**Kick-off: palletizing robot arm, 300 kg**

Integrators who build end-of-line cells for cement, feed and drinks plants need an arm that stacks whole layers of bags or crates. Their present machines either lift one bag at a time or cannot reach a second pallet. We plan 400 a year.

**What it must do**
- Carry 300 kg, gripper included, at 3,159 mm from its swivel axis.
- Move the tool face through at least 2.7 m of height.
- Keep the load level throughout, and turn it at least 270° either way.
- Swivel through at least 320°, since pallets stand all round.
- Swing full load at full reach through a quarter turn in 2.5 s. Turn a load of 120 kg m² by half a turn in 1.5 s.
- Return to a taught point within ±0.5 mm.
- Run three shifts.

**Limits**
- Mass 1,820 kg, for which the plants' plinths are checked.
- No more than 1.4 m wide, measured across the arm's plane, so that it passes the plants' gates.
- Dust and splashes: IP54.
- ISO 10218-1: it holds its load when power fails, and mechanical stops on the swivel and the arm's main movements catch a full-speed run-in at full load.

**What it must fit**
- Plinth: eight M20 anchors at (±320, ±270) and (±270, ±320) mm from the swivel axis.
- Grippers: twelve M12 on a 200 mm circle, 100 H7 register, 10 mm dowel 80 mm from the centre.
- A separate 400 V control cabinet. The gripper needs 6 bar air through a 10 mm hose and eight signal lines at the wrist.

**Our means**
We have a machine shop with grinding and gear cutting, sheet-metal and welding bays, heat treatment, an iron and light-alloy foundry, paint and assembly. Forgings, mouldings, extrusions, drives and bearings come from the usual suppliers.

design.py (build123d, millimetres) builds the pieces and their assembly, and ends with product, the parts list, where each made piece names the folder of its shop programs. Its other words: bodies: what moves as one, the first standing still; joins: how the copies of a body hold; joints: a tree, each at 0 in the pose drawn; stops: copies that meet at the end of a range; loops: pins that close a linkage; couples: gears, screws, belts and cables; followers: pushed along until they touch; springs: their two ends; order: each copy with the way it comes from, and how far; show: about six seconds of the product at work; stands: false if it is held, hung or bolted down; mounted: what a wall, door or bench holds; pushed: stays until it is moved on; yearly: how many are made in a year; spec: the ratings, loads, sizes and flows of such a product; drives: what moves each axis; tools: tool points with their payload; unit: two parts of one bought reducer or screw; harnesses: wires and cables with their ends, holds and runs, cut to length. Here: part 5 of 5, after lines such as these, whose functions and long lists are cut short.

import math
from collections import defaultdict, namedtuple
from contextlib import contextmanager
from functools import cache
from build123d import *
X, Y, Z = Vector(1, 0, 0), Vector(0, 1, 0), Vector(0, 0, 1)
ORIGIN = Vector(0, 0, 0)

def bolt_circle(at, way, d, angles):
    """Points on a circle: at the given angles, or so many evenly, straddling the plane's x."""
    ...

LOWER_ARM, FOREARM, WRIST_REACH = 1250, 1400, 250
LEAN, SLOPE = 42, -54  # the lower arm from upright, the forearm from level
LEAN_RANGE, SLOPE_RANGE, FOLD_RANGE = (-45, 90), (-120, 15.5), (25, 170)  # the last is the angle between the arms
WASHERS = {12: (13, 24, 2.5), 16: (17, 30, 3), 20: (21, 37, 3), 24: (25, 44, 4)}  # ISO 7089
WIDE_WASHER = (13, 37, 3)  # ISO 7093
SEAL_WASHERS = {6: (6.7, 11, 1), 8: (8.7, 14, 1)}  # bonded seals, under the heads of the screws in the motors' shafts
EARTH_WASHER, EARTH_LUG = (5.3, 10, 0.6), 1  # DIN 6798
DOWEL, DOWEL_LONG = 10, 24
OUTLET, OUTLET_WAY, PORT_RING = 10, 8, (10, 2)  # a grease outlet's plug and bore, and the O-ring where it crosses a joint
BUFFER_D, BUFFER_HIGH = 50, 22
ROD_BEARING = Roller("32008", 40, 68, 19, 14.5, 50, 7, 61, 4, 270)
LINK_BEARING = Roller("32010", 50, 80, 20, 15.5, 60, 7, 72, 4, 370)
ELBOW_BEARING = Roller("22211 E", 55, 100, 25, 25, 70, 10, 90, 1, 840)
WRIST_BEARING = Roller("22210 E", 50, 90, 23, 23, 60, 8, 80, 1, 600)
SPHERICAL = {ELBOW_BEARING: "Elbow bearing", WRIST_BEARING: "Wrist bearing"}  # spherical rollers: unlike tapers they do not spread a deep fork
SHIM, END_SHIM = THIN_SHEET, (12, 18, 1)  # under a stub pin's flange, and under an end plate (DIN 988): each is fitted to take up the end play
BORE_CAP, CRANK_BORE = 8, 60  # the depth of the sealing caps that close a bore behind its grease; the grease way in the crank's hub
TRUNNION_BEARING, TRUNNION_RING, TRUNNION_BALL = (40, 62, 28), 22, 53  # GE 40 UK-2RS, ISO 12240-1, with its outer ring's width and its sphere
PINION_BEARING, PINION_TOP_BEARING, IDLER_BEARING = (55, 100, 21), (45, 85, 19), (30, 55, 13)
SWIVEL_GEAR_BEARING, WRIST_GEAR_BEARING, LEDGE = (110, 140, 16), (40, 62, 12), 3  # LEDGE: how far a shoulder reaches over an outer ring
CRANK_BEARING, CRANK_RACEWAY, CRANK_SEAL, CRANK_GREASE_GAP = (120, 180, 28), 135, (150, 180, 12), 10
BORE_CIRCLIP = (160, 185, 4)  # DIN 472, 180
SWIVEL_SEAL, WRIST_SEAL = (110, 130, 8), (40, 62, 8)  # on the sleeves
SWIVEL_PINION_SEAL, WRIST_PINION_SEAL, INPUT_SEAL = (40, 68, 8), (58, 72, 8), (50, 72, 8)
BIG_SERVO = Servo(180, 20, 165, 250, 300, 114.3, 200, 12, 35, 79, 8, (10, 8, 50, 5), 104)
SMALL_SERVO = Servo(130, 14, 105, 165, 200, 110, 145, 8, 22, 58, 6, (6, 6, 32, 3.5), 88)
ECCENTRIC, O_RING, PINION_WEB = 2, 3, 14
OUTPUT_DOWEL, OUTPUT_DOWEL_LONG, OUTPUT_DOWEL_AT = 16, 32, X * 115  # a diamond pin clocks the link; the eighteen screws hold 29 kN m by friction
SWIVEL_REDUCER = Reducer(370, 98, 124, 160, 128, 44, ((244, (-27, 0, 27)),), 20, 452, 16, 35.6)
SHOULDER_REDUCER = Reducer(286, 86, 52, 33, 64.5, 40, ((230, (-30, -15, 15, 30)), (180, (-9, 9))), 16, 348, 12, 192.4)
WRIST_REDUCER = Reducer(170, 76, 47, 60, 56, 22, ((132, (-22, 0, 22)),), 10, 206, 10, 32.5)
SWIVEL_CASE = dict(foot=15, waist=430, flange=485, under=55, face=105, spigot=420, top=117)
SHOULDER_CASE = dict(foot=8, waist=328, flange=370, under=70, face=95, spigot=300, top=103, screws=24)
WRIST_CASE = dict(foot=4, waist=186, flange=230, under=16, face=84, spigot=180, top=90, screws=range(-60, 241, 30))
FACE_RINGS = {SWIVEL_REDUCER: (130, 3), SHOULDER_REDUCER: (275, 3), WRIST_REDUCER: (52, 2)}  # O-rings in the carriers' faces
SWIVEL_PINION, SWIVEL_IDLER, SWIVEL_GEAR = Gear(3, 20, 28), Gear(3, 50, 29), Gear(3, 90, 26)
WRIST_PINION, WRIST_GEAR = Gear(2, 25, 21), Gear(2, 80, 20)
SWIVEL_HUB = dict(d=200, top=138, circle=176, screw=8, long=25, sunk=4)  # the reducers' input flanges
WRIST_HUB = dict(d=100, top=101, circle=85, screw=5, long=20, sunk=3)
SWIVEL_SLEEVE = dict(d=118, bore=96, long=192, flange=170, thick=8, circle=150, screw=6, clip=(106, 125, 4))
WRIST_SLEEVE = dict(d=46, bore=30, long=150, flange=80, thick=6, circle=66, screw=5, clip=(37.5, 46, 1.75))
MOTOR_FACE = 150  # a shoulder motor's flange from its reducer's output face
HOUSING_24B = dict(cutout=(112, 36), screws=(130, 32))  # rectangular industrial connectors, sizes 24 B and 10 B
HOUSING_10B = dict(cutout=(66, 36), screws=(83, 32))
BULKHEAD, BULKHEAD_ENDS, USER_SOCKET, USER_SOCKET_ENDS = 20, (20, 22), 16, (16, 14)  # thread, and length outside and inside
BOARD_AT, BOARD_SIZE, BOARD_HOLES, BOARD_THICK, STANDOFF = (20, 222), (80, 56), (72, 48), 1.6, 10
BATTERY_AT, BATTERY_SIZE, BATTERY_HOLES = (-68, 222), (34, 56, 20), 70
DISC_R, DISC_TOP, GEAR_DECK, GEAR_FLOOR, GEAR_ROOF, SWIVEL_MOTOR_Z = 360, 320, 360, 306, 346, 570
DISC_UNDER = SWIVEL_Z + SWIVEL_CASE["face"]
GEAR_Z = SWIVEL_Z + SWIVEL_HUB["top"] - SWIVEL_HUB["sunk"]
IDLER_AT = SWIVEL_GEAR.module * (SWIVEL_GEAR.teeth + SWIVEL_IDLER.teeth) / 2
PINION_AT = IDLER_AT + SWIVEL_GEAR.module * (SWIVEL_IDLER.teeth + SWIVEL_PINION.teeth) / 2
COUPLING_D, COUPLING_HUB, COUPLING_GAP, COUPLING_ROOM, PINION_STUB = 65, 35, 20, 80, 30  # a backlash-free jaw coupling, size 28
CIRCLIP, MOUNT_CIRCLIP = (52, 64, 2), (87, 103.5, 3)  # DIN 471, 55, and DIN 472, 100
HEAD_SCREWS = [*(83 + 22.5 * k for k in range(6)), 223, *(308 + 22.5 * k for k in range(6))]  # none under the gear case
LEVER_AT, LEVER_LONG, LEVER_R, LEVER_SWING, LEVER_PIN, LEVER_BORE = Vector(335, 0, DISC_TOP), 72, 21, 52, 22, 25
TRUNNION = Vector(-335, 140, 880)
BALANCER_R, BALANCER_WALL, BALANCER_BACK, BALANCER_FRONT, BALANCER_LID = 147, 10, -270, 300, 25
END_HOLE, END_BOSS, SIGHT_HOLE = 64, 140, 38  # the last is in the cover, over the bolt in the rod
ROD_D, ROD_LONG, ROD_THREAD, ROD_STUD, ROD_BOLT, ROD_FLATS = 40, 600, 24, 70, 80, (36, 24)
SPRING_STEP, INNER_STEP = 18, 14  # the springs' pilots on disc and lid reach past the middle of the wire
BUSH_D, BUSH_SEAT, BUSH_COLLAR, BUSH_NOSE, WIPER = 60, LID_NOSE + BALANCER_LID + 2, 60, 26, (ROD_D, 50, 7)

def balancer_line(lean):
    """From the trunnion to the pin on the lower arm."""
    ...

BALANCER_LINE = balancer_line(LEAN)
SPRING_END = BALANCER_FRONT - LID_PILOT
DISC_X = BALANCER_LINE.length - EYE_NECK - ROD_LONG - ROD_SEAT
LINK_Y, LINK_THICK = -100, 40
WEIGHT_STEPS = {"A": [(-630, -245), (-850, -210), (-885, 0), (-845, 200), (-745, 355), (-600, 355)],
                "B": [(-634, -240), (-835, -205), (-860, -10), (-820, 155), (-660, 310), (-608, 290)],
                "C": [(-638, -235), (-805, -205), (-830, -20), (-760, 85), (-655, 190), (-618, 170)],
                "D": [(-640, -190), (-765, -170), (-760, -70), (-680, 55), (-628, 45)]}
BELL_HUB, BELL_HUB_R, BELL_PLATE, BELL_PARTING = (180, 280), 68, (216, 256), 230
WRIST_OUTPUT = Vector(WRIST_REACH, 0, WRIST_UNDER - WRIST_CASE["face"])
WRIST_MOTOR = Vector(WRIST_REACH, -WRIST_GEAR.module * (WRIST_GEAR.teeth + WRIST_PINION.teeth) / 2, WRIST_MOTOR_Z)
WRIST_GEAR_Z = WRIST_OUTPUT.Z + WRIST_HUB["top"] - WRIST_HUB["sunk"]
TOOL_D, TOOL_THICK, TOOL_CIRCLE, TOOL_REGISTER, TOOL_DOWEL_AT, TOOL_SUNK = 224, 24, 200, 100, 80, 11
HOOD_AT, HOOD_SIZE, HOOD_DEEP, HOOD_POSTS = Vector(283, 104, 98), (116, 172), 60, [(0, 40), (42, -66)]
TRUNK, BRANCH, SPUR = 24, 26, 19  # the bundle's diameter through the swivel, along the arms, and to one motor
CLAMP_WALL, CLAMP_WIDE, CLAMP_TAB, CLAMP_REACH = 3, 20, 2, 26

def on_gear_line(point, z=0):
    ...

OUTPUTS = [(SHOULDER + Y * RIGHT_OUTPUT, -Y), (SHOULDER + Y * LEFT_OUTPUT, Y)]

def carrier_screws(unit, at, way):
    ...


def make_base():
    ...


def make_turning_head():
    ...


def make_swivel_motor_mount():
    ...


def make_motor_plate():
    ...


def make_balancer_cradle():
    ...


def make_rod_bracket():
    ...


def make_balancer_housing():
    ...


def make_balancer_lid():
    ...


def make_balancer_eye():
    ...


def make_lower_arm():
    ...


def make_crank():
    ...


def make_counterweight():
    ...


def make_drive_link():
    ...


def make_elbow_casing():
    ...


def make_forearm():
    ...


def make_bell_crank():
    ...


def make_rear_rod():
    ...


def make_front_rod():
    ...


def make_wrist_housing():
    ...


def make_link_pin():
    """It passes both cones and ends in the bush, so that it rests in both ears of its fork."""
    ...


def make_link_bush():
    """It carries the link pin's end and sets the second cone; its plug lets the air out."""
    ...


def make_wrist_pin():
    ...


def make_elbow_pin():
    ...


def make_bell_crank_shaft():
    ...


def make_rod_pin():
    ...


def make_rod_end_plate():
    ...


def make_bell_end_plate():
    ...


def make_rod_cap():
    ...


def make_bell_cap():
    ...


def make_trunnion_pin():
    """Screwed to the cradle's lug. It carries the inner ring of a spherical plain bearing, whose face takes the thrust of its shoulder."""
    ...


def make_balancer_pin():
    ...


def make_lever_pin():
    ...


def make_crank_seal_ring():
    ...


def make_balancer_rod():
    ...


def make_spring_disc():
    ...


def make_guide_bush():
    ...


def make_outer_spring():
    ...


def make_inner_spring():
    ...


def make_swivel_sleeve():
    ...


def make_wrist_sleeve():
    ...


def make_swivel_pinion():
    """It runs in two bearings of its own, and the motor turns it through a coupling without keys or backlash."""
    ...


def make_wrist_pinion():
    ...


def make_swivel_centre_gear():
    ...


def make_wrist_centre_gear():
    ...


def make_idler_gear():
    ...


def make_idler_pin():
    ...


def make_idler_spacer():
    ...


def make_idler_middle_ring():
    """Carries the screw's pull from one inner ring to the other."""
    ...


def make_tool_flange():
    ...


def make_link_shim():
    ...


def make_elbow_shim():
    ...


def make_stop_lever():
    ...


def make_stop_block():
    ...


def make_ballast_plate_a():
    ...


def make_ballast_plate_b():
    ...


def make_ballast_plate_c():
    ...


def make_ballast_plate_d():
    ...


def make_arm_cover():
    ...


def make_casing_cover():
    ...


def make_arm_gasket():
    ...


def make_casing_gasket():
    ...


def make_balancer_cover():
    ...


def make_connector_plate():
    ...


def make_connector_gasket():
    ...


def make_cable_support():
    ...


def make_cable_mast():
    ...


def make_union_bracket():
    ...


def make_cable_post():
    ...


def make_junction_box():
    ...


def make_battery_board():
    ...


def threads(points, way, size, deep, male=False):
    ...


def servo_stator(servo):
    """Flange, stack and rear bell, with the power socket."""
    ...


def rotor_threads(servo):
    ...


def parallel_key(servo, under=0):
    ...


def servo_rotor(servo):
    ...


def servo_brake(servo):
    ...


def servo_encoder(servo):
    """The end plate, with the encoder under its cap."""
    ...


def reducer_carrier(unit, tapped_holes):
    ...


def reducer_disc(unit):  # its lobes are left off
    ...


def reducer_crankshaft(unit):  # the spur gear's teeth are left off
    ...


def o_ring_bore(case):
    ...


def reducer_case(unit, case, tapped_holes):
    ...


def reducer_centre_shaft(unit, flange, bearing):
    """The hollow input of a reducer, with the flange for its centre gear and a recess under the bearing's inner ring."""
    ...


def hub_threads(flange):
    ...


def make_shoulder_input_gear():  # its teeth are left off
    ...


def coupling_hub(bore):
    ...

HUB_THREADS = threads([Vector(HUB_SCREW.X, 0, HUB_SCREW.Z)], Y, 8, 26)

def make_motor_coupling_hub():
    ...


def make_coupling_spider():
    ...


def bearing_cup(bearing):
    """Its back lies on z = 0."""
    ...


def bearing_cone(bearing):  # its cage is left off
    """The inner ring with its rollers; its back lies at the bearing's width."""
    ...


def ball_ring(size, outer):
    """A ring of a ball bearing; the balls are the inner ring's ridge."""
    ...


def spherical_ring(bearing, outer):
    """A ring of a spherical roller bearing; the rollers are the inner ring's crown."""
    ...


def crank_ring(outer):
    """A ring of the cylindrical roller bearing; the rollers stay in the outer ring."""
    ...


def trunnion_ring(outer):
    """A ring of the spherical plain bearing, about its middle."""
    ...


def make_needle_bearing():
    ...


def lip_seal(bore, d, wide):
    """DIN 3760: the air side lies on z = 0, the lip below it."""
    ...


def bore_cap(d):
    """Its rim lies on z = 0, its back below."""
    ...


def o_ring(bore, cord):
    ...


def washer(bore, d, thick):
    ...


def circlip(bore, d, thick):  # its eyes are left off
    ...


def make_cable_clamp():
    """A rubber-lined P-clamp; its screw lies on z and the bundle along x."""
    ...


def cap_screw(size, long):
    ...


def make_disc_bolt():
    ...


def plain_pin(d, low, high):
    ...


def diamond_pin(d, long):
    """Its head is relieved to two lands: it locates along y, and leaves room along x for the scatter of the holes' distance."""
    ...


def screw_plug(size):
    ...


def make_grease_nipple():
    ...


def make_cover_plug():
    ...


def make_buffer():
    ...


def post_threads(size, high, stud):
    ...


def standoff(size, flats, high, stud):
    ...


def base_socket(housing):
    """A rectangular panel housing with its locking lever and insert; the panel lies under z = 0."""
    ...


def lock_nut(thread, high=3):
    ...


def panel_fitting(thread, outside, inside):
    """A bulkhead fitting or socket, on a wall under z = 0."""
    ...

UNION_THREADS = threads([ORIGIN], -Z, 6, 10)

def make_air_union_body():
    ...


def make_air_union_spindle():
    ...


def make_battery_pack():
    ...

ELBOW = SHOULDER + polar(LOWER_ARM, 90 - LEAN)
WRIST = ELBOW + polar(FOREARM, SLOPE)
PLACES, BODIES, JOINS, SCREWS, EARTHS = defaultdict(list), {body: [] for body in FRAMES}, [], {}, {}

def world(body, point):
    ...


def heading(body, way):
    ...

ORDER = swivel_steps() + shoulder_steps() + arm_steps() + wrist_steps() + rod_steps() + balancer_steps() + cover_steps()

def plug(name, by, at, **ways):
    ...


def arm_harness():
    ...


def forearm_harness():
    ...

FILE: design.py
HARNESSES = [arm_harness(), forearm_harness(), {
    "name": "Battery lead",
    "after": "Battery pack-1",
    "ends": {"pack": plug("Battery pack-1", "lead", Vector(0, 0, BATTERY_SIZE[2]), out=Z, row=Y), "board": {"board": "Battery board-1", "ref": "J2"}},
    "runs": [{"via": ["pack", 90, "board"], "cover": "twisted"}],
    "wires": [["PACK_A", "pack.1", "board.1", "AWG24 red", 0.004], ["GND", "pack.2", "board.2", "AWG24 black", 0.004]],
}]


# ================================================================ pieces
BLUE = "#1560d4 paint"
MADE = {
    ("cast iron", BLUE): ["Base", "Swivel motor mount", "Motor plate", "Counterweight"],
    ("ductile iron", BLUE): ["Turning head", "Balancer cradle", "Rod bracket", "Balancer housing", "Balancer lid", "Balancer eye", "Lower arm",
                             "Crank", "Drive link", "Elbow casing", "Bell crank"],
    ("aluminium A356", BLUE): ["Forearm", "Rear rod", "Front rod", "Wrist housing"],
    ("alloy steel 42CrMo4", BLUE): ["Link pin", "Link bush", "Elbow pin", "Wrist pin", "Bell crank shaft", "Rod pin", "Trunnion pin"],
    ("aluminium 6061-T6", BLUE): ["Rod cap", "Bell cap"],
    ("steel C45", BLUE): ["Lever pin"],
    ("steel C45", "blackened steel"): ["Rod end plate", "Bell end plate", "Spring disc", "Swivel sleeve", "Wrist sleeve", "Idler pin", "Idler spacer",
                                       "Idler middle ring"],
    ("steel C45", "yellow zinc steel"): ["Tool flange"],
    ("case-hardening steel 16MnCr5", "ground steel"): ["Swivel pinion", "Wrist pinion", "Swivel centre gear", "Wrist centre gear", "Idler gear",
                                                       "Balancer pin", "Crank seal ring"],
    ("hardened shaft steel", "chrome"): ["Balancer rod"],
    ("phosphor bronze", "bronze"): ["Guide bush"],
    ("spring steel", "blackened steel"): ["Outer spring", "Inner spring"],
    ("steel DC01", BLUE): ["Arm cover", "Casing cover", "Balancer cover", "Link shim", "Elbow shim"],
    ("structural steel S355", BLUE): ["Cable support", "Cable mast", "Cable post", "Union bracket", "Stop lever", "Stop block"],
    ("steel DC01", "light grey paint"): ["Junction box"],
    ("mild steel S235", BLUE): ["Connector plate", *(f"Ballast plate {name}" for name in WEIGHT_STEPS)],  # the ballast takes the top coat once it is clamped
    ("rubber NBR", "black rubber"): ["Connector gasket", "Arm gasket", "Casing gasket"],
    ("FR4", "green plastic"): ["Battery board"],
}
PIECES = {name: {"folder": name.lower().replace(" ", "_"), "material": material, "finish": finish}
          for (material, finish), names in MADE.items() for name in names}


def bought(piece, name, finish="steel", grams=None, material="steel", **more):
    PIECES[piece] = {"bought": name, "finish": finish, **({"material": material, "grams": grams} if grams else {}), **more}


def buy_motor(size, servo, name, grams):
    for part, finish, mass in zip(("stator", "rotor", "brake", "encoder"), ("black paint", "steel", "steel", "black paint"), grams):
        bought(f"{size} motor {part}", name, finish, mass)
    PIECES[f"{size} motor rotor"]["threads"] = rotor_threads(servo)


def buy_reducer(kind, name, grams, case_threads, carrier_threads):
    for part, mass, tapped_holes in zip(("case", "carrier", "disc", "crankshaft"), grams, (case_threads, carrier_threads, [], [])):
        bought(f"{kind} reducer {part}", name, BLUE if part in ("case", "carrier") else "steel", mass, threads=tapped_holes)


SWIVEL_CASE_THREADS = threads(bolt_circle(Z * SWIVEL_CASE["face"], Z, SWIVEL_REDUCER.ring, HEAD_SCREWS), Z, SWIVEL_REDUCER.ring_screw, 32)
SWIVEL_CARRIER_THREADS, WRIST_CARRIER_THREADS = (
    threads(carrier_screws(unit, ORIGIN, Z), -Z, unit.screw, deep) + threads(bolt_circle(ORIGIN, Z, tube["circle"], 4), -Z, tube["screw"], 17)
    for unit, tube, deep in ((SWIVEL_REDUCER, SWIVEL_SLEEVE, 34), (WRIST_REDUCER, WRIST_SLEEVE, 21)))
SWIVEL_UNIT = "hollow cycloidal reducer, 485 flange, 35.6 to 1, 3920 N m, with main bearings"
SHOULDER_UNIT = "cycloidal reducer, 370 flange, 192.4 to 1, 4410 N m, with main bearings and input gear"
WRIST_UNIT = "hollow cycloidal reducer, 230 flange, 32.5 to 1, 490 N m, with main bearings"
buy_motor("Large", BIG_SERVO, "AC servo motor 400 V 4.4 kW, 28.4 N m, 71 N m peak, 4000 rpm, with 24 V brake and absolute encoder", (16000, 8500, 4200, 800))
buy_motor("Small", SMALL_SERVO, "AC servo motor 400 V 1.3 kW, 8.3 N m, 23 N m peak, 4000 rpm, with 24 V brake and absolute encoder", (5600, 3000, 1700, 500))
buy_reducer("Swivel", SWIVEL_UNIT, (45000, 51000, 8500, 1900), SWIVEL_CASE_THREADS, SWIVEL_CARRIER_THREADS)
buy_reducer("Shoulder", SHOULDER_UNIT, (20000, 24000, 4600, 1800), [], [])
buy_reducer("Wrist", WRIST_UNIT, (9800, 8000, 1300, 500), [], WRIST_CARRIER_THREADS)
bought("Swivel reducer input", SWIVEL_UNIT, grams=3900, threads=hub_threads(SWIVEL_HUB))
bought("Wrist reducer input", WRIST_UNIT, grams=630, threads=hub_threads(WRIST_HUB))
bought("Shoulder input gear", SHOULDER_UNIT, grams=1100)
bought("Large key", "parallel key DIN6885 A 10 x 8 x 50, steel C45", grams=30)
bought("Small key", "parallel key DIN6885 A 6 x 6 x 32, steel C45", grams=9)

for taper in (ROD_BEARING, LINK_BEARING):
    for ring_name, share in (("Cup", 0.35), ("Cone", 0.65)):
        bought(f"{ring_name} {taper.name}", f"taper roller bearing {taper.name}, {taper.bore} x {taper.outer} x {taper.wide}", "ground steel",
               round(share * taper.grams), "bearing steel 100Cr6")
for use, number, sizes, mass in (("Pinion", "6211", PINION_BEARING, 610), ("Pinion top", "6209", PINION_TOP_BEARING, 420), ("Idler", "6006 C3", IDLER_BEARING, 116),
                                 ("Swivel gear", "6822 C3", SWIVEL_GEAR_BEARING, 500), ("Wrist gear", "6908 C3", WRIST_GEAR_BEARING, 112)):
    for ring_name in ("outer", "inner"):
        bought(f"{use} bearing {ring_name}", "deep groove ball bearing {}, {} x {} x {}".format(number, *sizes), "ground steel", mass / 2, "bearing steel 100Cr6")
for ring_name, share, crank_grams in (("outer", 0.35, 1950), ("inner", 0.65, 600)):
    for roller, use in SPHERICAL.items():
        bought(f"{use} {ring_name}", "spherical roller bearing {}, {} x {} x {}".format(*roller), "ground steel",
               round(share * roller.grams), "bearing steel 100Cr6")
    bought(f"Trunnion bearing {ring_name}", "spherical plain bearing GE 40 UK-2RS, {} x {} x {}, PTFE-lined, sealed".format(*TRUNNION_BEARING), "ground steel",
           155, "bearing steel 100Cr6")
    bought(f"Crank bearing {ring_name}", "cylindrical roller bearing NU1024 C4, {} x {} x {}".format(*CRANK_BEARING), "ground steel", crank_grams, "bearing steel 100Cr6")
MOTOR_SEALS = (SWIVEL_PINION_SEAL, WRIST_PINION_SEAL, INPUT_SEAL)  # their tracks run at up to 10 m/s
SEALS = {f"Seal {bore}x{d}": (bore, d, wide) for bore, d, wide in (
    SWIVEL_SEAL, WRIST_SEAL, CRANK_SEAL, *MOTOR_SEALS, *((b.shank, b.outer, b.seal) for b in (ROD_BEARING, LINK_BEARING, *SPHERICAL)))}
for seal_name, sizes in SEALS.items():
    bought(seal_name, "radial shaft seal DIN 3760, {} x {} x {}, {}".format(*sizes, "FKM" if sizes in MOTOR_SEALS else "NBR"), "black rubber",
           round(sizes[1] * sizes[2] / 16), "rubber")
for sizes in (*FACE_RINGS.values(), PORT_RING, *((o_ring_bore(case), O_RING) for case in (SWIVEL_CASE, SHOULDER_CASE, WRIST_CASE))):
    bought(f"O-ring {sizes[0]}", "ORING {}x{}".format(*sizes), "black rubber")
for cap_d in (WRIST_BEARING.shoulder, ELBOW_BEARING.shoulder):
    bought(f"Bore cap {cap_d}", f"sealing cap {cap_d} x {BORE_CAP}, NBR on sheet steel", "black rubber", round(cap_d ** 2 / 130), "rubber")
for washer_size in WASHERS:
    bought(f"Washer M{washer_size}", f"ISO7089 M{washer_size}", BLUE)
for washer_size, sizes in SEAL_WASHERS.items():
    bought(f"Seal washer M{washer_size}", "bonded seal washer {} x {} x {}, hardened steel with an NBR lip".format(*sizes), grams=round(washer_size ** 2 / 90, 1))
bought("Wide washer", "large plain washer ISO 7093, {} x {} x {}".format(*WIDE_WASHER), BLUE, 22)
bought("Earth washer", "toothed lock washer DIN 6798 A, {} x {} x {}".format(*EARTH_WASHER), "zinc steel", 0.3)
for clip_name, standard, seat_d, sizes, mass in (
        ("Circlip", 471, PINION_BEARING[0], CIRCLIP, 11), ("Swivel circlip", 471, SWIVEL_GEAR_BEARING[0], SWIVEL_SLEEVE["clip"], 82),
        ("Wrist circlip", 471, WRIST_GEAR_BEARING[0], WRIST_SLEEVE["clip"], 6), ("Mount circlip", 472, PINION_BEARING[1], MOUNT_CIRCLIP, 42),
        ("Bore circlip", 472, CRANK_BEARING[1], BORE_CIRCLIP, 165)):
    bought(clip_name, f"retaining ring DIN {standard}, {seat_d} x {sizes[2]}", "blackened steel", mass, "spring steel")
bought("Motor coupling hub", f"clamping hub of a backlash-free jaw coupling, size 28, bore {BIG_SERVO.shaft} H7, grips 130 N m", grams=640, threads=HUB_THREADS)
bought("Pinion coupling hub", f"plain hub of a backlash-free jaw coupling, size 28, bore {PINION_STUB} H7", grams=760)
bought("Coupling spider", "spider of a backlash-free jaw coupling, size 28, polyurethane 98 Shore A, 160 N m", "red plastic", 25, "rubber")
bought("Rod wiper", "rod wiper seal {} x {} x {}, NBR in a steel case".format(*WIPER), "black rubber", 12, "rubber")
bought("Cable clamp", f"rubber-lined P-clamp DIN 3016, {TRUNK} x {CLAMP_WIDE}", "zinc steel", 30)
bought("Nut M6", "ISO4032 M6", "zinc steel")
bought("End shim", "shim ring DIN 988, {} x {} x {}".format(*END_SHIM), grams=1)
# Screws from M8 up are class 12.9. All but the earth screws are set with anaerobic locker, which also seals the threads that lie
# in grease, and the plugs with thread sealant.
# The swivel motor's mount and the caps of the pivots lie on liquid gasket.
PAINTED_SCREWS = [(6, 10), (6, 12), (6, 14), (6, 20), (6, 45), (8, 25), (10, 30), (10, 90), (12, 20), (12, 45), (12, 50), (12, 60), (16, 60),
                  (16, 70), (16, 260), (20, 70)]  # they take the top coat
for screw_name, sizes in SCREWS.items():
    bought(screw_name, "ISO4762 M{}x{}".format(*sizes), BLUE if sizes in PAINTED_SCREWS else "blackened steel")
bought("Needle bearing", "drawn cup needle bearing HK5022-RS, 50 x 58 x 22", "ground steel", 76, "bearing steel 100Cr6")
bought("Battery pack", "lithium battery pack 3.6 V 4 Ah, two AA cells in a holder, with leads", "black plastic", 48, "ABS")
bought("Dowel", f"ISO2338 {DOWEL}x{DOWEL_LONG}")
for pin_name, sizes, mass in (("Diamond pin", (DOWEL, DOWEL_LONG), 12), ("Output dowel", (OUTPUT_DOWEL, OUTPUT_DOWEL_LONG), 39)):
    bought(pin_name, "diamond locating pin {} x {}, shank s6, head f7, hardened and ground".format(*sizes), "ground steel", mass)
bought("Disc bolt", f"ISO4017 M{ROD_THREAD}x{ROD_BOLT}")
bought("Rod stud", f"ROD M{ROD_THREAD}x{ROD_STUD}")
bought("Grease plug", "ISO4026 M6x6", "zinc steel")
bought("Outlet plug", f"ISO4026 M{OUTLET}x{OUTLET}", "zinc steel")
bought("Grease nipple", "cone-head grease nipple, M6 thread", "zinc steel", 3, threads=threads([ORIGIN], Z, 6, 5.5, male=True))
bought("Buffer", f"polyurethane buffer {BUFFER_D} x {BUFFER_HIGH} on a steel plate with M10 stud", BLUE, 110,
       threads=threads([ORIGIN], Z, 10, 14, male=True))
bought("Cover plug", f"snap-in blanking plug for a {SIGHT_HOLE} hole, nylon", BLUE, 7, "nylon")
bought("Box post", "hexagon standoff M6 x 60, male and female", "zinc steel", 38, threads=post_threads(6, HOOD_DEEP, 10))
bought("Board post", "hexagon standoff M3 x 10, male and female", "brass", 2, "brass", threads=post_threads(3, STANDOFF, 4.5))
for piece_name, title, thread, (_, behind) in (
        ("Air fitting", "bulkhead push-in air fitting M20x1.5, 10 mm tube, 10 bar", BULKHEAD, BULKHEAD_ENDS),
        ("User socket", "circular connector M12 A, 8 pins, panel, front mount M16x1.5, 30 V, 2 A", USER_SOCKET, USER_SOCKET_ENDS)):
    fine = {"d": thread, "pitch": 1.5, "from": [0, 0, 0]}
    bought(piece_name, title, "nickel", 3 * thread, "brass", threads=[{"male": True, **fine, "to": [0, 0, -behind]}])
    bought(f"{piece_name} nut", f"hex lock nut M{thread}x1.5", "nickel", 4, "brass", threads=[{"male": False, **fine, "to": [0, 0, 3]}])
AIR_UNION = "rotary air union on ball bearings, one passage, push-in ports for 10 mm tube, 10 bar"
bought("Air union body", AIR_UNION, "nickel", 150, "brass", threads=UNION_THREADS)
bought("Air union spindle", AIR_UNION, "nickel", 60, "brass")
bought("Power socket", "rectangular heavy-duty panel socket 24 B with earth: four modules of four crimp contacts, 1.5 to 6 mm2, 830 V 40 A; "
       "one of eight, 0.14 to 4 mm2, 400 V 16 A; one blank", "grey paint", 330, "aluminium")
bought("Encoder socket", "rectangular heavy-duty panel socket 10 B, 42 crimp contacts and earth, 250 V 10 A, with screen clamps", "grey paint", 170, "aluminium")


def placed(piece, shape):
    return [place * shape for place in PLACES[piece]]


if __name__ == "__main__":
    assembly = Compound(children=[
        *placed("Base", make_base()),  # Base
        *placed("Swivel motor mount", make_swivel_motor_mount()),  # Swivel motor mount
        *placed("Motor plate", make_motor_plate()),  # Motor plate
        *placed("Counterweight", make_counterweight()),  # Counterweight
        *placed("Turning head", make_turning_head()),  # Turning head
        *placed("Balancer cradle", make_balancer_cradle()),  # Balancer cradle
        *placed("Rod bracket", make_rod_bracket()),  # Rod bracket
        *placed("Balancer housing", make_balancer_housing()),  # Balancer housing
        *placed("Balancer lid", make_balancer_lid()),  # Balancer lid
        *placed("Balancer eye", make_balancer_eye()),  # Balancer eye
        *placed("Lower arm", make_lower_arm()),  # Lower arm
        *placed("Crank", make_crank()),  # Crank
        *placed("Drive link", make_drive_link()),  # Drive link
        *placed("Elbow casing", make_elbow_casing()),  # Elbow casing
        *placed("Bell crank", make_bell_crank()),  # Bell crank
        *placed("Forearm", make_forearm()),  # Forearm
        *placed("Rear rod", make_rear_rod()),  # Rear rod
        *placed("Front rod", make_front_rod()),  # Front rod
        *placed("Wrist housing", make_wrist_housing()),  # Wrist housing
        *placed("Link pin", make_link_pin()),  # Link pin
        *placed("Link bush", make_link_bush()),  # Link bush
        *placed("Elbow pin", make_elbow_pin()),  # Elbow pin
        *placed("Wrist pin", make_wrist_pin()),  # Wrist pin
        *placed("Bell crank shaft", make_bell_crank_shaft()),  # Bell crank shaft
        *placed("Rod pin", make_rod_pin()),  # Rod pin
        *placed("Rod cap", make_rod_cap()),  # Rod cap
        *placed("Bell cap", make_bell_cap()),  # Bell cap
        *placed("Stop lever", make_stop_lever()),  # Stop lever
        *placed("Lever pin", make_lever_pin()),  # Lever pin
        *placed("Stop block", make_stop_block()),  # Stop block
        *placed("Rod end plate", make_rod_end_plate()),  # Rod end plate
        *placed("Bell end plate", make_bell_end_plate()),  # Bell end plate
        *placed("Spring disc", make_spring_disc()),  # Spring disc
        *placed("Swivel sleeve", make_swivel_sleeve()),  # Swivel sleeve
        *placed("Wrist sleeve", make_wrist_sleeve()),  # Wrist sleeve
        *placed("Idler pin", make_idler_pin()),  # Idler pin
        *placed("Idler spacer", make_idler_spacer()),  # Idler spacer
        *placed("Idler middle ring", make_idler_middle_ring()),  # Idler middle ring
        *placed("Tool flange", make_tool_flange()),  # Tool flange
        *placed("Swivel pinion", make_swivel_pinion()),  # Swivel pinion
        *placed("Wrist pinion", make_wrist_pinion()),  # Wrist pinion
        *placed("Swivel centre gear", make_swivel_centre_gear()),  # Swivel centre gear
        *placed("Wrist centre gear", make_wrist_centre_gear()),  # Wrist centre gear
        *placed("Idler gear", make_idler_gear()),  # Idler gear
        *placed("Trunnion pin", make_trunnion_pin()),  # Trunnion pin
        *placed("Balancer pin", make_balancer_pin()),  # Balancer pin
        *placed("Crank seal ring", make_crank_seal_ring()),  # Crank seal ring
        *placed("Balancer rod", make_balancer_rod()),  # Balancer rod
        *placed("Guide bush", make_guide_bush()),  # Guide bush
        *placed("Outer spring", make_outer_spring()),  # Outer spring
        *placed("Inner spring", make_inner_spring()),  # Inner spring
        *placed("Arm cover", make_arm_cover()),  # Arm cover
        *placed("Casing cover", make_casing_cover()),  # Casing cover
        *placed("Balancer cover", make_balancer_cover()),  # Balancer cover
        *placed("Link shim", make_link_shim()),  # Link shim
        *placed("Elbow shim", make_elbow_shim()),  # Elbow shim
        *placed("Cable support", make_cable_support()),  # Cable support
        *placed("Cable mast", make_cable_mast()),  # Cable mast
        *placed("Cable post", make_cable_post()),  # Cable post
        *placed("Union bracket", make_union_bracket()),  # Union bracket
        *placed("Junction box", make_junction_box()),  # Junction box
        *placed("Connector plate", make_connector_plate()),  # Connector plate
        *placed("Ballast plate A", make_ballast_plate_a()),  # Ballast plate A
        *placed("Ballast plate B", make_ballast_plate_b()),  # Ballast plate B
        *placed("Ballast plate C", make_ballast_plate_c()),  # Ballast plate C
        *placed("Ballast plate D", make_ballast_plate_d()),  # Ballast plate D
        *placed("Connector gasket", make_connector_gasket()),  # Connector gasket
        *placed("Arm gasket", make_arm_gasket()),  # Arm gasket
        *placed("Casing gasket", make_casing_gasket()),  # Casing gasket
        *placed("Battery board", make_battery_board()),  # Battery board
        *placed("Large motor stator", servo_stator(BIG_SERVO)),  # Large motor stator
        *placed("Large motor rotor", servo_rotor(BIG_SERVO)),  # Large motor rotor
        *placed("Large motor brake", servo_brake(BIG_SERVO)),  # Large motor brake
        *placed("Large motor encoder", servo_encoder(BIG_SERVO)),  # Large motor encoder
        *placed("Small motor stator", servo_stator(SMALL_SERVO)),  # Small motor stator
        *placed("Small motor rotor", servo_rotor(SMALL_SERVO)),  # Small motor rotor
        *placed("Small motor brake", servo_brake(SMALL_SERVO)),  # Small motor brake
        *placed("Small motor encoder", servo_encoder(SMALL_SERVO)),  # Small motor encoder
        *placed("Swivel reducer case", reducer_case(SWIVEL_REDUCER, SWIVEL_CASE, SWIVEL_CASE_THREADS)),  # Swivel reducer case
        *placed("Swivel reducer carrier", reducer_carrier(SWIVEL_REDUCER, SWIVEL_CARRIER_THREADS)),  # Swivel reducer carrier
        *placed("Swivel reducer disc", reducer_disc(SWIVEL_REDUCER)),  # Swivel reducer disc
        *placed("Swivel reducer crankshaft", reducer_crankshaft(SWIVEL_REDUCER)),  # Swivel reducer crankshaft
        *placed("Shoulder reducer case", reducer_case(SHOULDER_REDUCER, SHOULDER_CASE, [])),  # Shoulder reducer case
        *placed("Shoulder reducer carrier", reducer_carrier(SHOULDER_REDUCER, [])),  # Shoulder reducer carrier
        *placed("Shoulder reducer disc", reducer_disc(SHOULDER_REDUCER)),  # Shoulder reducer disc
        *placed("Shoulder reducer crankshaft", reducer_crankshaft(SHOULDER_REDUCER)),  # Shoulder reducer crankshaft
        *placed("Wrist reducer case", reducer_case(WRIST_REDUCER, WRIST_CASE, [])),  # Wrist reducer case
        *placed("Wrist reducer carrier", reducer_carrier(WRIST_REDUCER, WRIST_CARRIER_THREADS)),  # Wrist reducer carrier
        *placed("Wrist reducer disc", reducer_disc(WRIST_REDUCER)),  # Wrist reducer disc
        *placed("Wrist reducer crankshaft", reducer_crankshaft(WRIST_REDUCER)),  # Wrist reducer crankshaft
        *placed("Swivel reducer input", reducer_centre_shaft(SWIVEL_REDUCER, SWIVEL_HUB, SWIVEL_GEAR_BEARING)),  # Swivel reducer input
        *placed("Wrist reducer input", reducer_centre_shaft(WRIST_REDUCER, WRIST_HUB, WRIST_GEAR_BEARING)),  # Wrist reducer input
        *placed("Shoulder input gear", make_shoulder_input_gear()),  # Shoulder input gear
        *placed("Large key", parallel_key(BIG_SERVO)),  # Large key
        *placed("Small key", parallel_key(SMALL_SERVO)),  # Small key
        *placed("Motor coupling hub", make_motor_coupling_hub()),  # Motor coupling hub
        *placed("Pinion coupling hub", coupling_hub(PINION_STUB)),  # Pinion coupling hub
        *placed("Coupling spider", make_coupling_spider()),  # Coupling spider
        *placed("Cup 32008", bearing_cup(ROD_BEARING)),  # Cup 32008
        *placed("Cone 32008", bearing_cone(ROD_BEARING)),  # Cone 32008
        *placed("Cup 32010", bearing_cup(LINK_BEARING)),  # Cup 32010
        *placed("Cone 32010", bearing_cone(LINK_BEARING)),  # Cone 32010
        *placed("Elbow bearing outer", spherical_ring(ELBOW_BEARING, outer=True)),  # Elbow bearing outer
        *placed("Elbow bearing inner", spherical_ring(ELBOW_BEARING, outer=False)),  # Elbow bearing inner
        *placed("Wrist bearing outer", spherical_ring(WRIST_BEARING, outer=True)),  # Wrist bearing outer
        *placed("Wrist bearing inner", spherical_ring(WRIST_BEARING, outer=False)),  # Wrist bearing inner
        *placed("Crank bearing outer", crank_ring(outer=True)),  # Crank bearing outer
        *placed("Crank bearing inner", crank_ring(outer=False)),  # Crank bearing inner
        *placed("Trunnion bearing outer", trunnion_ring(outer=True)),  # Trunnion bearing outer
        *placed("Trunnion bearing inner", trunnion_ring(outer=False)),  # Trunnion bearing inner
        *placed("Pinion bearing outer", ball_ring(PINION_BEARING, outer=True)),  # Pinion bearing outer
        *placed("Pinion bearing inner", ball_ring(PINION_BEARING, outer=False)),  # Pinion bearing inner
        *placed("Pinion top bearing outer", ball_ring(PINION_TOP_BEARING, outer=True)),  # Pinion top bearing outer
        *placed("Pinion top bearing inner", ball_ring(PINION_TOP_BEARING, outer=False)),  # Pinion top bearing inner
        *placed("Swivel gear bearing outer", ball_ring(SWIVEL_GEAR_BEARING, outer=True)),  # Swivel gear bearing outer
        *placed("Swivel gear bearing inner", ball_ring(SWIVEL_GEAR_BEARING, outer=False)),  # Swivel gear bearing inner
        *placed("Wrist gear bearing outer", ball_ring(WRIST_GEAR_BEARING, outer=True)),  # Wrist gear bearing outer
        *placed("Wrist gear bearing inner", ball_ring(WRIST_GEAR_BEARING, outer=False)),  # Wrist gear bearing inner
        *placed("Idler bearing outer", ball_ring(IDLER_BEARING, outer=True)),  # Idler bearing outer
        *placed("Idler bearing inner", ball_ring(IDLER_BEARING, outer=False)),  # Idler bearing inner
        *placed("Seal 110x130", lip_seal(*SEALS["Seal 110x130"])),  # Seal 110x130
        *placed("Seal 40x62", lip_seal(*SEALS["Seal 40x62"])),  # Seal 40x62
        *placed("Seal 40x68", lip_seal(*SEALS["Seal 40x68"])),  # Seal 40x68
        *placed("Seal 58x72", lip_seal(*SEALS["Seal 58x72"])),  # Seal 58x72
        *placed("Seal 50x72", lip_seal(*SEALS["Seal 50x72"])),  # Seal 50x72
        *placed("Seal 50x68", lip_seal(*SEALS["Seal 50x68"])),  # Seal 50x68
        *placed("Seal 60x80", lip_seal(*SEALS["Seal 60x80"])),  # Seal 60x80
        *placed("Seal 60x90", lip_seal(*SEALS["Seal 60x90"])),  # Seal 60x90
        *placed("Seal 70x100", lip_seal(*SEALS["Seal 70x100"])),  # Seal 70x100
        *placed("Seal 150x180", lip_seal(*SEALS["Seal 150x180"])),  # Seal 150x180
        *placed("Rod wiper", lip_seal(*WIPER)),  # Rod wiper
        *placed("O-ring 10", o_ring(*PORT_RING)),  # O-ring 10
        *placed("O-ring 130", o_ring(*FACE_RINGS[SWIVEL_REDUCER])),  # O-ring 130
        *placed("O-ring 275", o_ring(*FACE_RINGS[SHOULDER_REDUCER])),  # O-ring 275
        *placed("O-ring 52", o_ring(*FACE_RINGS[WRIST_REDUCER])),  # O-ring 52
        *placed("O-ring 415", o_ring(o_ring_bore(SWIVEL_CASE), O_RING)),  # O-ring 415
        *placed("O-ring 295", o_ring(o_ring_bore(SHOULDER_CASE), O_RING)),  # O-ring 295
        *placed("O-ring 175", o_ring(o_ring_bore(WRIST_CASE), O_RING)),  # O-ring 175
        *placed("Bore cap 80", bore_cap(WRIST_BEARING.shoulder)),  # Bore cap 80
        *placed("Bore cap 90", bore_cap(ELBOW_BEARING.shoulder)),  # Bore cap 90
        *placed("Washer M12", washer(*WASHERS[12])),  # Washer M12
        *placed("Washer M16", washer(*WASHERS[16])),  # Washer M16
        *placed("Washer M20", washer(*WASHERS[20])),  # Washer M20
        *placed("Washer M24", washer(*WASHERS[24])),  # Washer M24
        *placed("Wide washer", washer(*WIDE_WASHER)),  # Wide washer
        *placed("Seal washer M6", washer(*SEAL_WASHERS[6])),  # Seal washer M6
        *placed("Seal washer M8", washer(*SEAL_WASHERS[8])),  # Seal washer M8
        *placed("Earth washer", washer(*EARTH_WASHER)),  # Earth washer
        *placed("End shim", washer(*END_SHIM)),  # End shim
        *placed("Circlip", circlip(*CIRCLIP)),  # Circlip
        *placed("Swivel circlip", circlip(*SWIVEL_SLEEVE["clip"])),  # Swivel circlip
        *placed("Wrist circlip", circlip(*WRIST_SLEEVE["clip"])),  # Wrist circlip
        *placed("Mount circlip", circlip(*MOUNT_CIRCLIP)),  # Mount circlip
        *placed("Bore circlip", circlip(*BORE_CIRCLIP)),  # Bore circlip
        *placed("Cable clamp", make_cable_clamp()),  # Cable clamp
        *placed("Nut M6", lock_nut(6, 5.2)),  # Nut M6
        *placed("Needle bearing", make_needle_bearing()),  # Needle bearing
        *placed("Battery pack", make_battery_pack()),  # Battery pack
        *placed("Dowel", plain_pin(DOWEL, 0, DOWEL_LONG)),  # Dowel
        *placed("Diamond pin", diamond_pin(DOWEL, DOWEL_LONG)),  # Diamond pin
        *placed("Output dowel", diamond_pin(OUTPUT_DOWEL, OUTPUT_DOWEL_LONG)),  # Output dowel
        *placed("Disc bolt", make_disc_bolt()),  # Disc bolt
        *placed("Rod stud", plain_pin(ROD_THREAD, -ROD_STUD, 0)),  # Rod stud
        *placed("Grease plug", screw_plug(6)),  # Grease plug
        *placed("Outlet plug", screw_plug(OUTLET)),  # Outlet plug
        *placed("Grease nipple", make_grease_nipple()),  # Grease nipple
        *placed("Buffer", make_buffer()),  # Buffer
        *placed("Cover plug", make_cover_plug()),  # Cover plug
        *placed("Box post", standoff(6, 10, HOOD_DEEP, 10)),  # Box post
        *placed("Board post", standoff(3, 5.5, STANDOFF, 4.5)),  # Board post
        *placed("Air fitting", panel_fitting(BULKHEAD, *BULKHEAD_ENDS)),  # Air fitting
        *placed("Air fitting nut", lock_nut(BULKHEAD)),  # Air fitting nut
        *placed("Air union body", make_air_union_body()),  # Air union body
        *placed("Air union spindle", make_air_union_spindle()),  # Air union spindle
        *placed("User socket", panel_fitting(USER_SOCKET, *USER_SOCKET_ENDS)),  # User socket
        *placed("User socket nut", lock_nut(USER_SOCKET)),  # User socket nut
        *placed("Power socket", base_socket(HOUSING_24B)),  # Power socket
        *placed("Encoder socket", base_socket(HOUSING_10B)),  # Encoder socket
        *placed("Screw M3x6", cap_screw(3, 6)),  # Screw M3x6
        *placed("Screw M4x8", cap_screw(4, 8)),  # Screw M4x8
        *placed("Screw M4x10", cap_screw(4, 10)),  # Screw M4x10
        *placed("Screw M5x10", cap_screw(5, 10)),  # Screw M5x10
        *placed("Screw M5x20", cap_screw(5, 20)),  # Screw M5x20
        *placed("Screw M6x10", cap_screw(6, 10)),  # Screw M6x10
        *placed("Screw M6x12", cap_screw(6, 12)),  # Screw M6x12
        *placed("Screw M6x14", cap_screw(6, 14)),  # Screw M6x14
        *placed("Screw M6x20", cap_screw(6, 20)),  # Screw M6x20
        *placed("Screw M6x30", cap_screw(6, 30)),  # Screw M6x30
        *placed("Screw M6x45", cap_screw(6, 45)),  # Screw M6x45
        *placed("Screw M8x25", cap_screw(8, 25)),  # Screw M8x25
        *placed("Screw M8x30", cap_screw(8, 30)),  # Screw M8x30
        *placed("Screw M8x90", cap_screw(8, 90)),  # Screw M8x90
        *placed("Screw M10x25", cap_screw(10, 25)),  # Screw M10x25
        *placed("Screw M10x30", cap_screw(10, 30)),  # Screw M10x30
        *placed("Screw M10x90", cap_screw(10, 90)),  # Screw M10x90
        *placed("Screw M12x20", cap_screw(12, 20)),  # Screw M12x20
        *placed("Screw M12x40", cap_screw(12, 40)),  # Screw M12x40
        *placed("Screw M12x45", cap_screw(12, 45)),  # Screw M12x45
        *placed("Screw M12x50", cap_screw(12, 50)),  # Screw M12x50
        *placed("Screw M12x60", cap_screw(12, 60)),  # Screw M12x60
        *placed("Screw M16x60", cap_screw(16, 60)),  # Screw M16x60
        *placed("Screw M16x70", cap_screw(16, 70)),  # Screw M16x70
        *placed("Screw M16x110", cap_screw(16, 110)),  # Screw M16x110
        *placed("Screw M16x260", cap_screw(16, 260)),  # Screw M16x260
        *placed("Screw M20x60", cap_screw(20, 60)),  # Screw M20x60
        *placed("Screw M20x70", cap_screw(20, 70)),  # Screw M20x70
    ])


def hinge(name, carrier, body, at, axis=Y, **more):
    return {"name": name, "type": "hinge", "on": carrier, "moves": body, "at": at, "axis": axis, **more}


def pose(swivel, lean, slope, flange, seconds):
    return {"move": {"swivel": swivel, "lower arm": lean - LEAN, "crank": SLOPE - slope, "flange": flange}, "seconds": seconds}


SPRINGS = {"Outer spring-1": 0, "Inner spring-1": SPRING_STEP}  # the height of their seats
TOOL_POINT = world("wrist", WRIST_OUTPUT - Z * TOOL_THICK)
product = {
    "name": "Four-axis palletizing robot, 300 kg",
    "yearly": 400,
    "pieces": PIECES,
    "bodies": BODIES,
    "joins": JOINS,  # dowels, lip seals and bore caps are tight by their own oversize, and are drawn at their seats' sizes

    "joints": [
        hinge("swivel", "base", "head", Z * DISC_UNDER, Z, range=[-180, 180]),
        # The controller keeps the arms 25 to 170 degrees apart, so each shoulder axis has its whole range with the other set as in "after".
        hinge("lower arm", "head", "lower arm", OUTPUTS[1][0], range=[a - LEAN for a in LEAN_RANGE], after={"crank": SLOPE + 15}),
        hinge("crank", "head", "crank", OUTPUTS[0][0], range=[SLOPE - a for a in SLOPE_RANGE[::-1]], after={"lower arm": 60 - LEAN}),
        # The linkage's pivots and the trunnion only swing as far as the loops take them; they have no range of their own here
        hinge("elbow", "lower arm", "forearm", ELBOW),
        hinge("link", "crank", "link", world("link", Y * LINK_Y)),
        hinge("bell crank", "lower arm", "bell crank", ELBOW + Y * sum(BELL_HUB) / 2),
        hinge("rear rod", "head", "rear rod", world("rear rod", ORIGIN)),
        hinge("front rod", "bell crank", "front rod", world("front rod", ORIGIN)),
        hinge("wrist", "forearm", "wrist", WRIST),
        hinge("flange", "wrist", "flange", world("wrist", WRIST_OUTPUT), Z, range=[-360, 360]),
        hinge("balancer", "head", "balancer", TRUNNION),
        {"name": "balancer rod", "type": "slide", "on": "balancer", "moves": "balancer rod", "at": world("balancer", X * BALANCER_FRONT),
         "axis": heading("balancer", X), "range": [balancer_line(a).length - BALANCER_LINE.length + spare for a, spare in ((0, -1), (LEAN_RANGE[1], 1))]},
        hinge("stop lever", "head", "stop lever", LEVER_AT, Z, range=[-LEVER_SWING, LEVER_SWING]),
        hinge("swivel input", "head", "swivel input", Z * GEAR_Z, Z),
        hinge("swivel idler", "head", "swivel idler", on_gear_line(X * IDLER_AT, GEAR_Z), Z),
        hinge("swivel rotor", "head", "swivel rotor", on_gear_line(X * PINION_AT, SWIVEL_MOTOR_Z), Z),
        hinge("lower arm rotor", "head", "lower arm rotor", OUTPUTS[1][0] + Y * MOTOR_FACE),
        hinge("crank rotor", "head", "crank rotor", OUTPUTS[0][0] - Y * MOTOR_FACE),
        hinge("wrist input", "wrist", "wrist input", world("wrist", Vector(WRIST_REACH, 0, WRIST_GEAR_Z)), Z),
        hinge("wrist rotor", "wrist", "wrist rotor", world("wrist", WRIST_MOTOR), Z),
    ],
    "followers": [{"joint": "stop lever", "between": ["Stop lever-1", "Stop block-1"], "pushed": True}],
    "stops": [{"joint": "stop lever", "at": side * LEVER_SWING, "between": ["Stop lever-1", "Turning head-1"]} for side in (-1, 1)],
    "loops": [
        {"between": ["link", "forearm"], "at": world("link", Vector(0, LINK_Y, LOWER_ARM)), "axis": Y},
        {"between": ["rear rod", "bell crank"], "at": world("rear rod", X * LOWER_ARM), "axis": Y},
        {"between": ["front rod", "wrist"], "at": world("front rod", X * FOREARM), "axis": Y},
        {"between": ["balancer rod", "lower arm"], "at": TRUNNION + BALANCER_LINE, "axis": Y},
    ],
    "couples": [
        {"follows": "swivel input", "drive": "swivel", "ratio": -SWIVEL_REDUCER.ratio, "between": ["Swivel reducer input-1", "Swivel reducer crankshaft-1"], "unit": True},
        {"follows": "swivel idler", "drive": "swivel input", "ratio": -SWIVEL_GEAR.teeth / SWIVEL_IDLER.teeth, "between": ["Idler gear-1", "Swivel centre gear-1"]},
        {"follows": "swivel rotor", "drive": "swivel idler", "ratio": -SWIVEL_IDLER.teeth / SWIVEL_PINION.teeth, "between": ["Swivel pinion-1", "Idler gear-1"]},
        {"follows": "crank rotor", "drive": "crank", "ratio": SHOULDER_REDUCER.ratio, "between": ["Shoulder input gear-1", "Shoulder reducer carrier-1"], "unit": True},
        {"follows": "lower arm rotor", "drive": "lower arm", "ratio": SHOULDER_REDUCER.ratio, "between": ["Shoulder input gear-2", "Shoulder reducer carrier-2"], "unit": True},
        {"follows": "wrist input", "drive": "flange", "ratio": WRIST_REDUCER.ratio, "between": ["Wrist reducer input-1", "Wrist reducer crankshaft-1"], "unit": True},
        {"follows": "wrist rotor", "drive": "wrist input", "ratio": -WRIST_GEAR.teeth / WRIST_PINION.teeth, "between": ["Wrist pinion-1", "Wrist centre gear-1"]},
    ],
    # Motor torque x ratio x 0.8, and no more than the reducer bears. With 300 kg, weight asks up to 8.1 kN m of the lower arm;
    # the balancer carries 4.5 of these, and the drive 3.7 at most; the crank's holds 3.2. Peak torque gives each axis its speed within a second.
    "drives": [
        {"joint": "swivel", "by": ["Large motor stator-1", "Large motor rotor-1"], "rated": 3600, "peak": 9000, "speed": 90, "brake": True},
        {"joint": "lower arm", "by": ["Large motor stator-3", "Large motor rotor-3"], "rated": 4350, "peak": 10900, "speed": 100, "brake": True},
        {"joint": "crank", "by": ["Large motor stator-2", "Large motor rotor-2"], "rated": 4350, "peak": 10900, "speed": 110, "brake": True},
        {"joint": "flange", "by": ["Small motor stator-1", "Small motor rotor-1"], "rated": 490, "peak": 1225, "speed": 195, "brake": True},
    ],
    "tools": [{"on": "Tool flange-1", "at": TOOL_POINT, "payload_kg": 300}],
    "springs": [{"copy": name, "from": ["balancer rod", world("balancer", X * (DISC_X + step))], "to": ["balancer", world("balancer", X * (SPRING_END - step))]}
                for name, step in SPRINGS.items()],
    "harnesses": HARNESSES,
    "order": ORDER,
    "show": [pose(0, 52, -60, 0, 0.7), pose(0, 5, -12, 0, 1.1), pose(95, -18, -5, -180, 1.6), pose(95, 58, -32, -360, 1.3),
             pose(95, 15, 10, -360, 0.9), pose(0, LEAN, SLOPE, 0, 2)],
    "stands": False,
    "mounted": ["Base-1"],
    "spec": {"grams": 1820000, "mates": [["Tool flange-1", "PCD 200"]]},
}
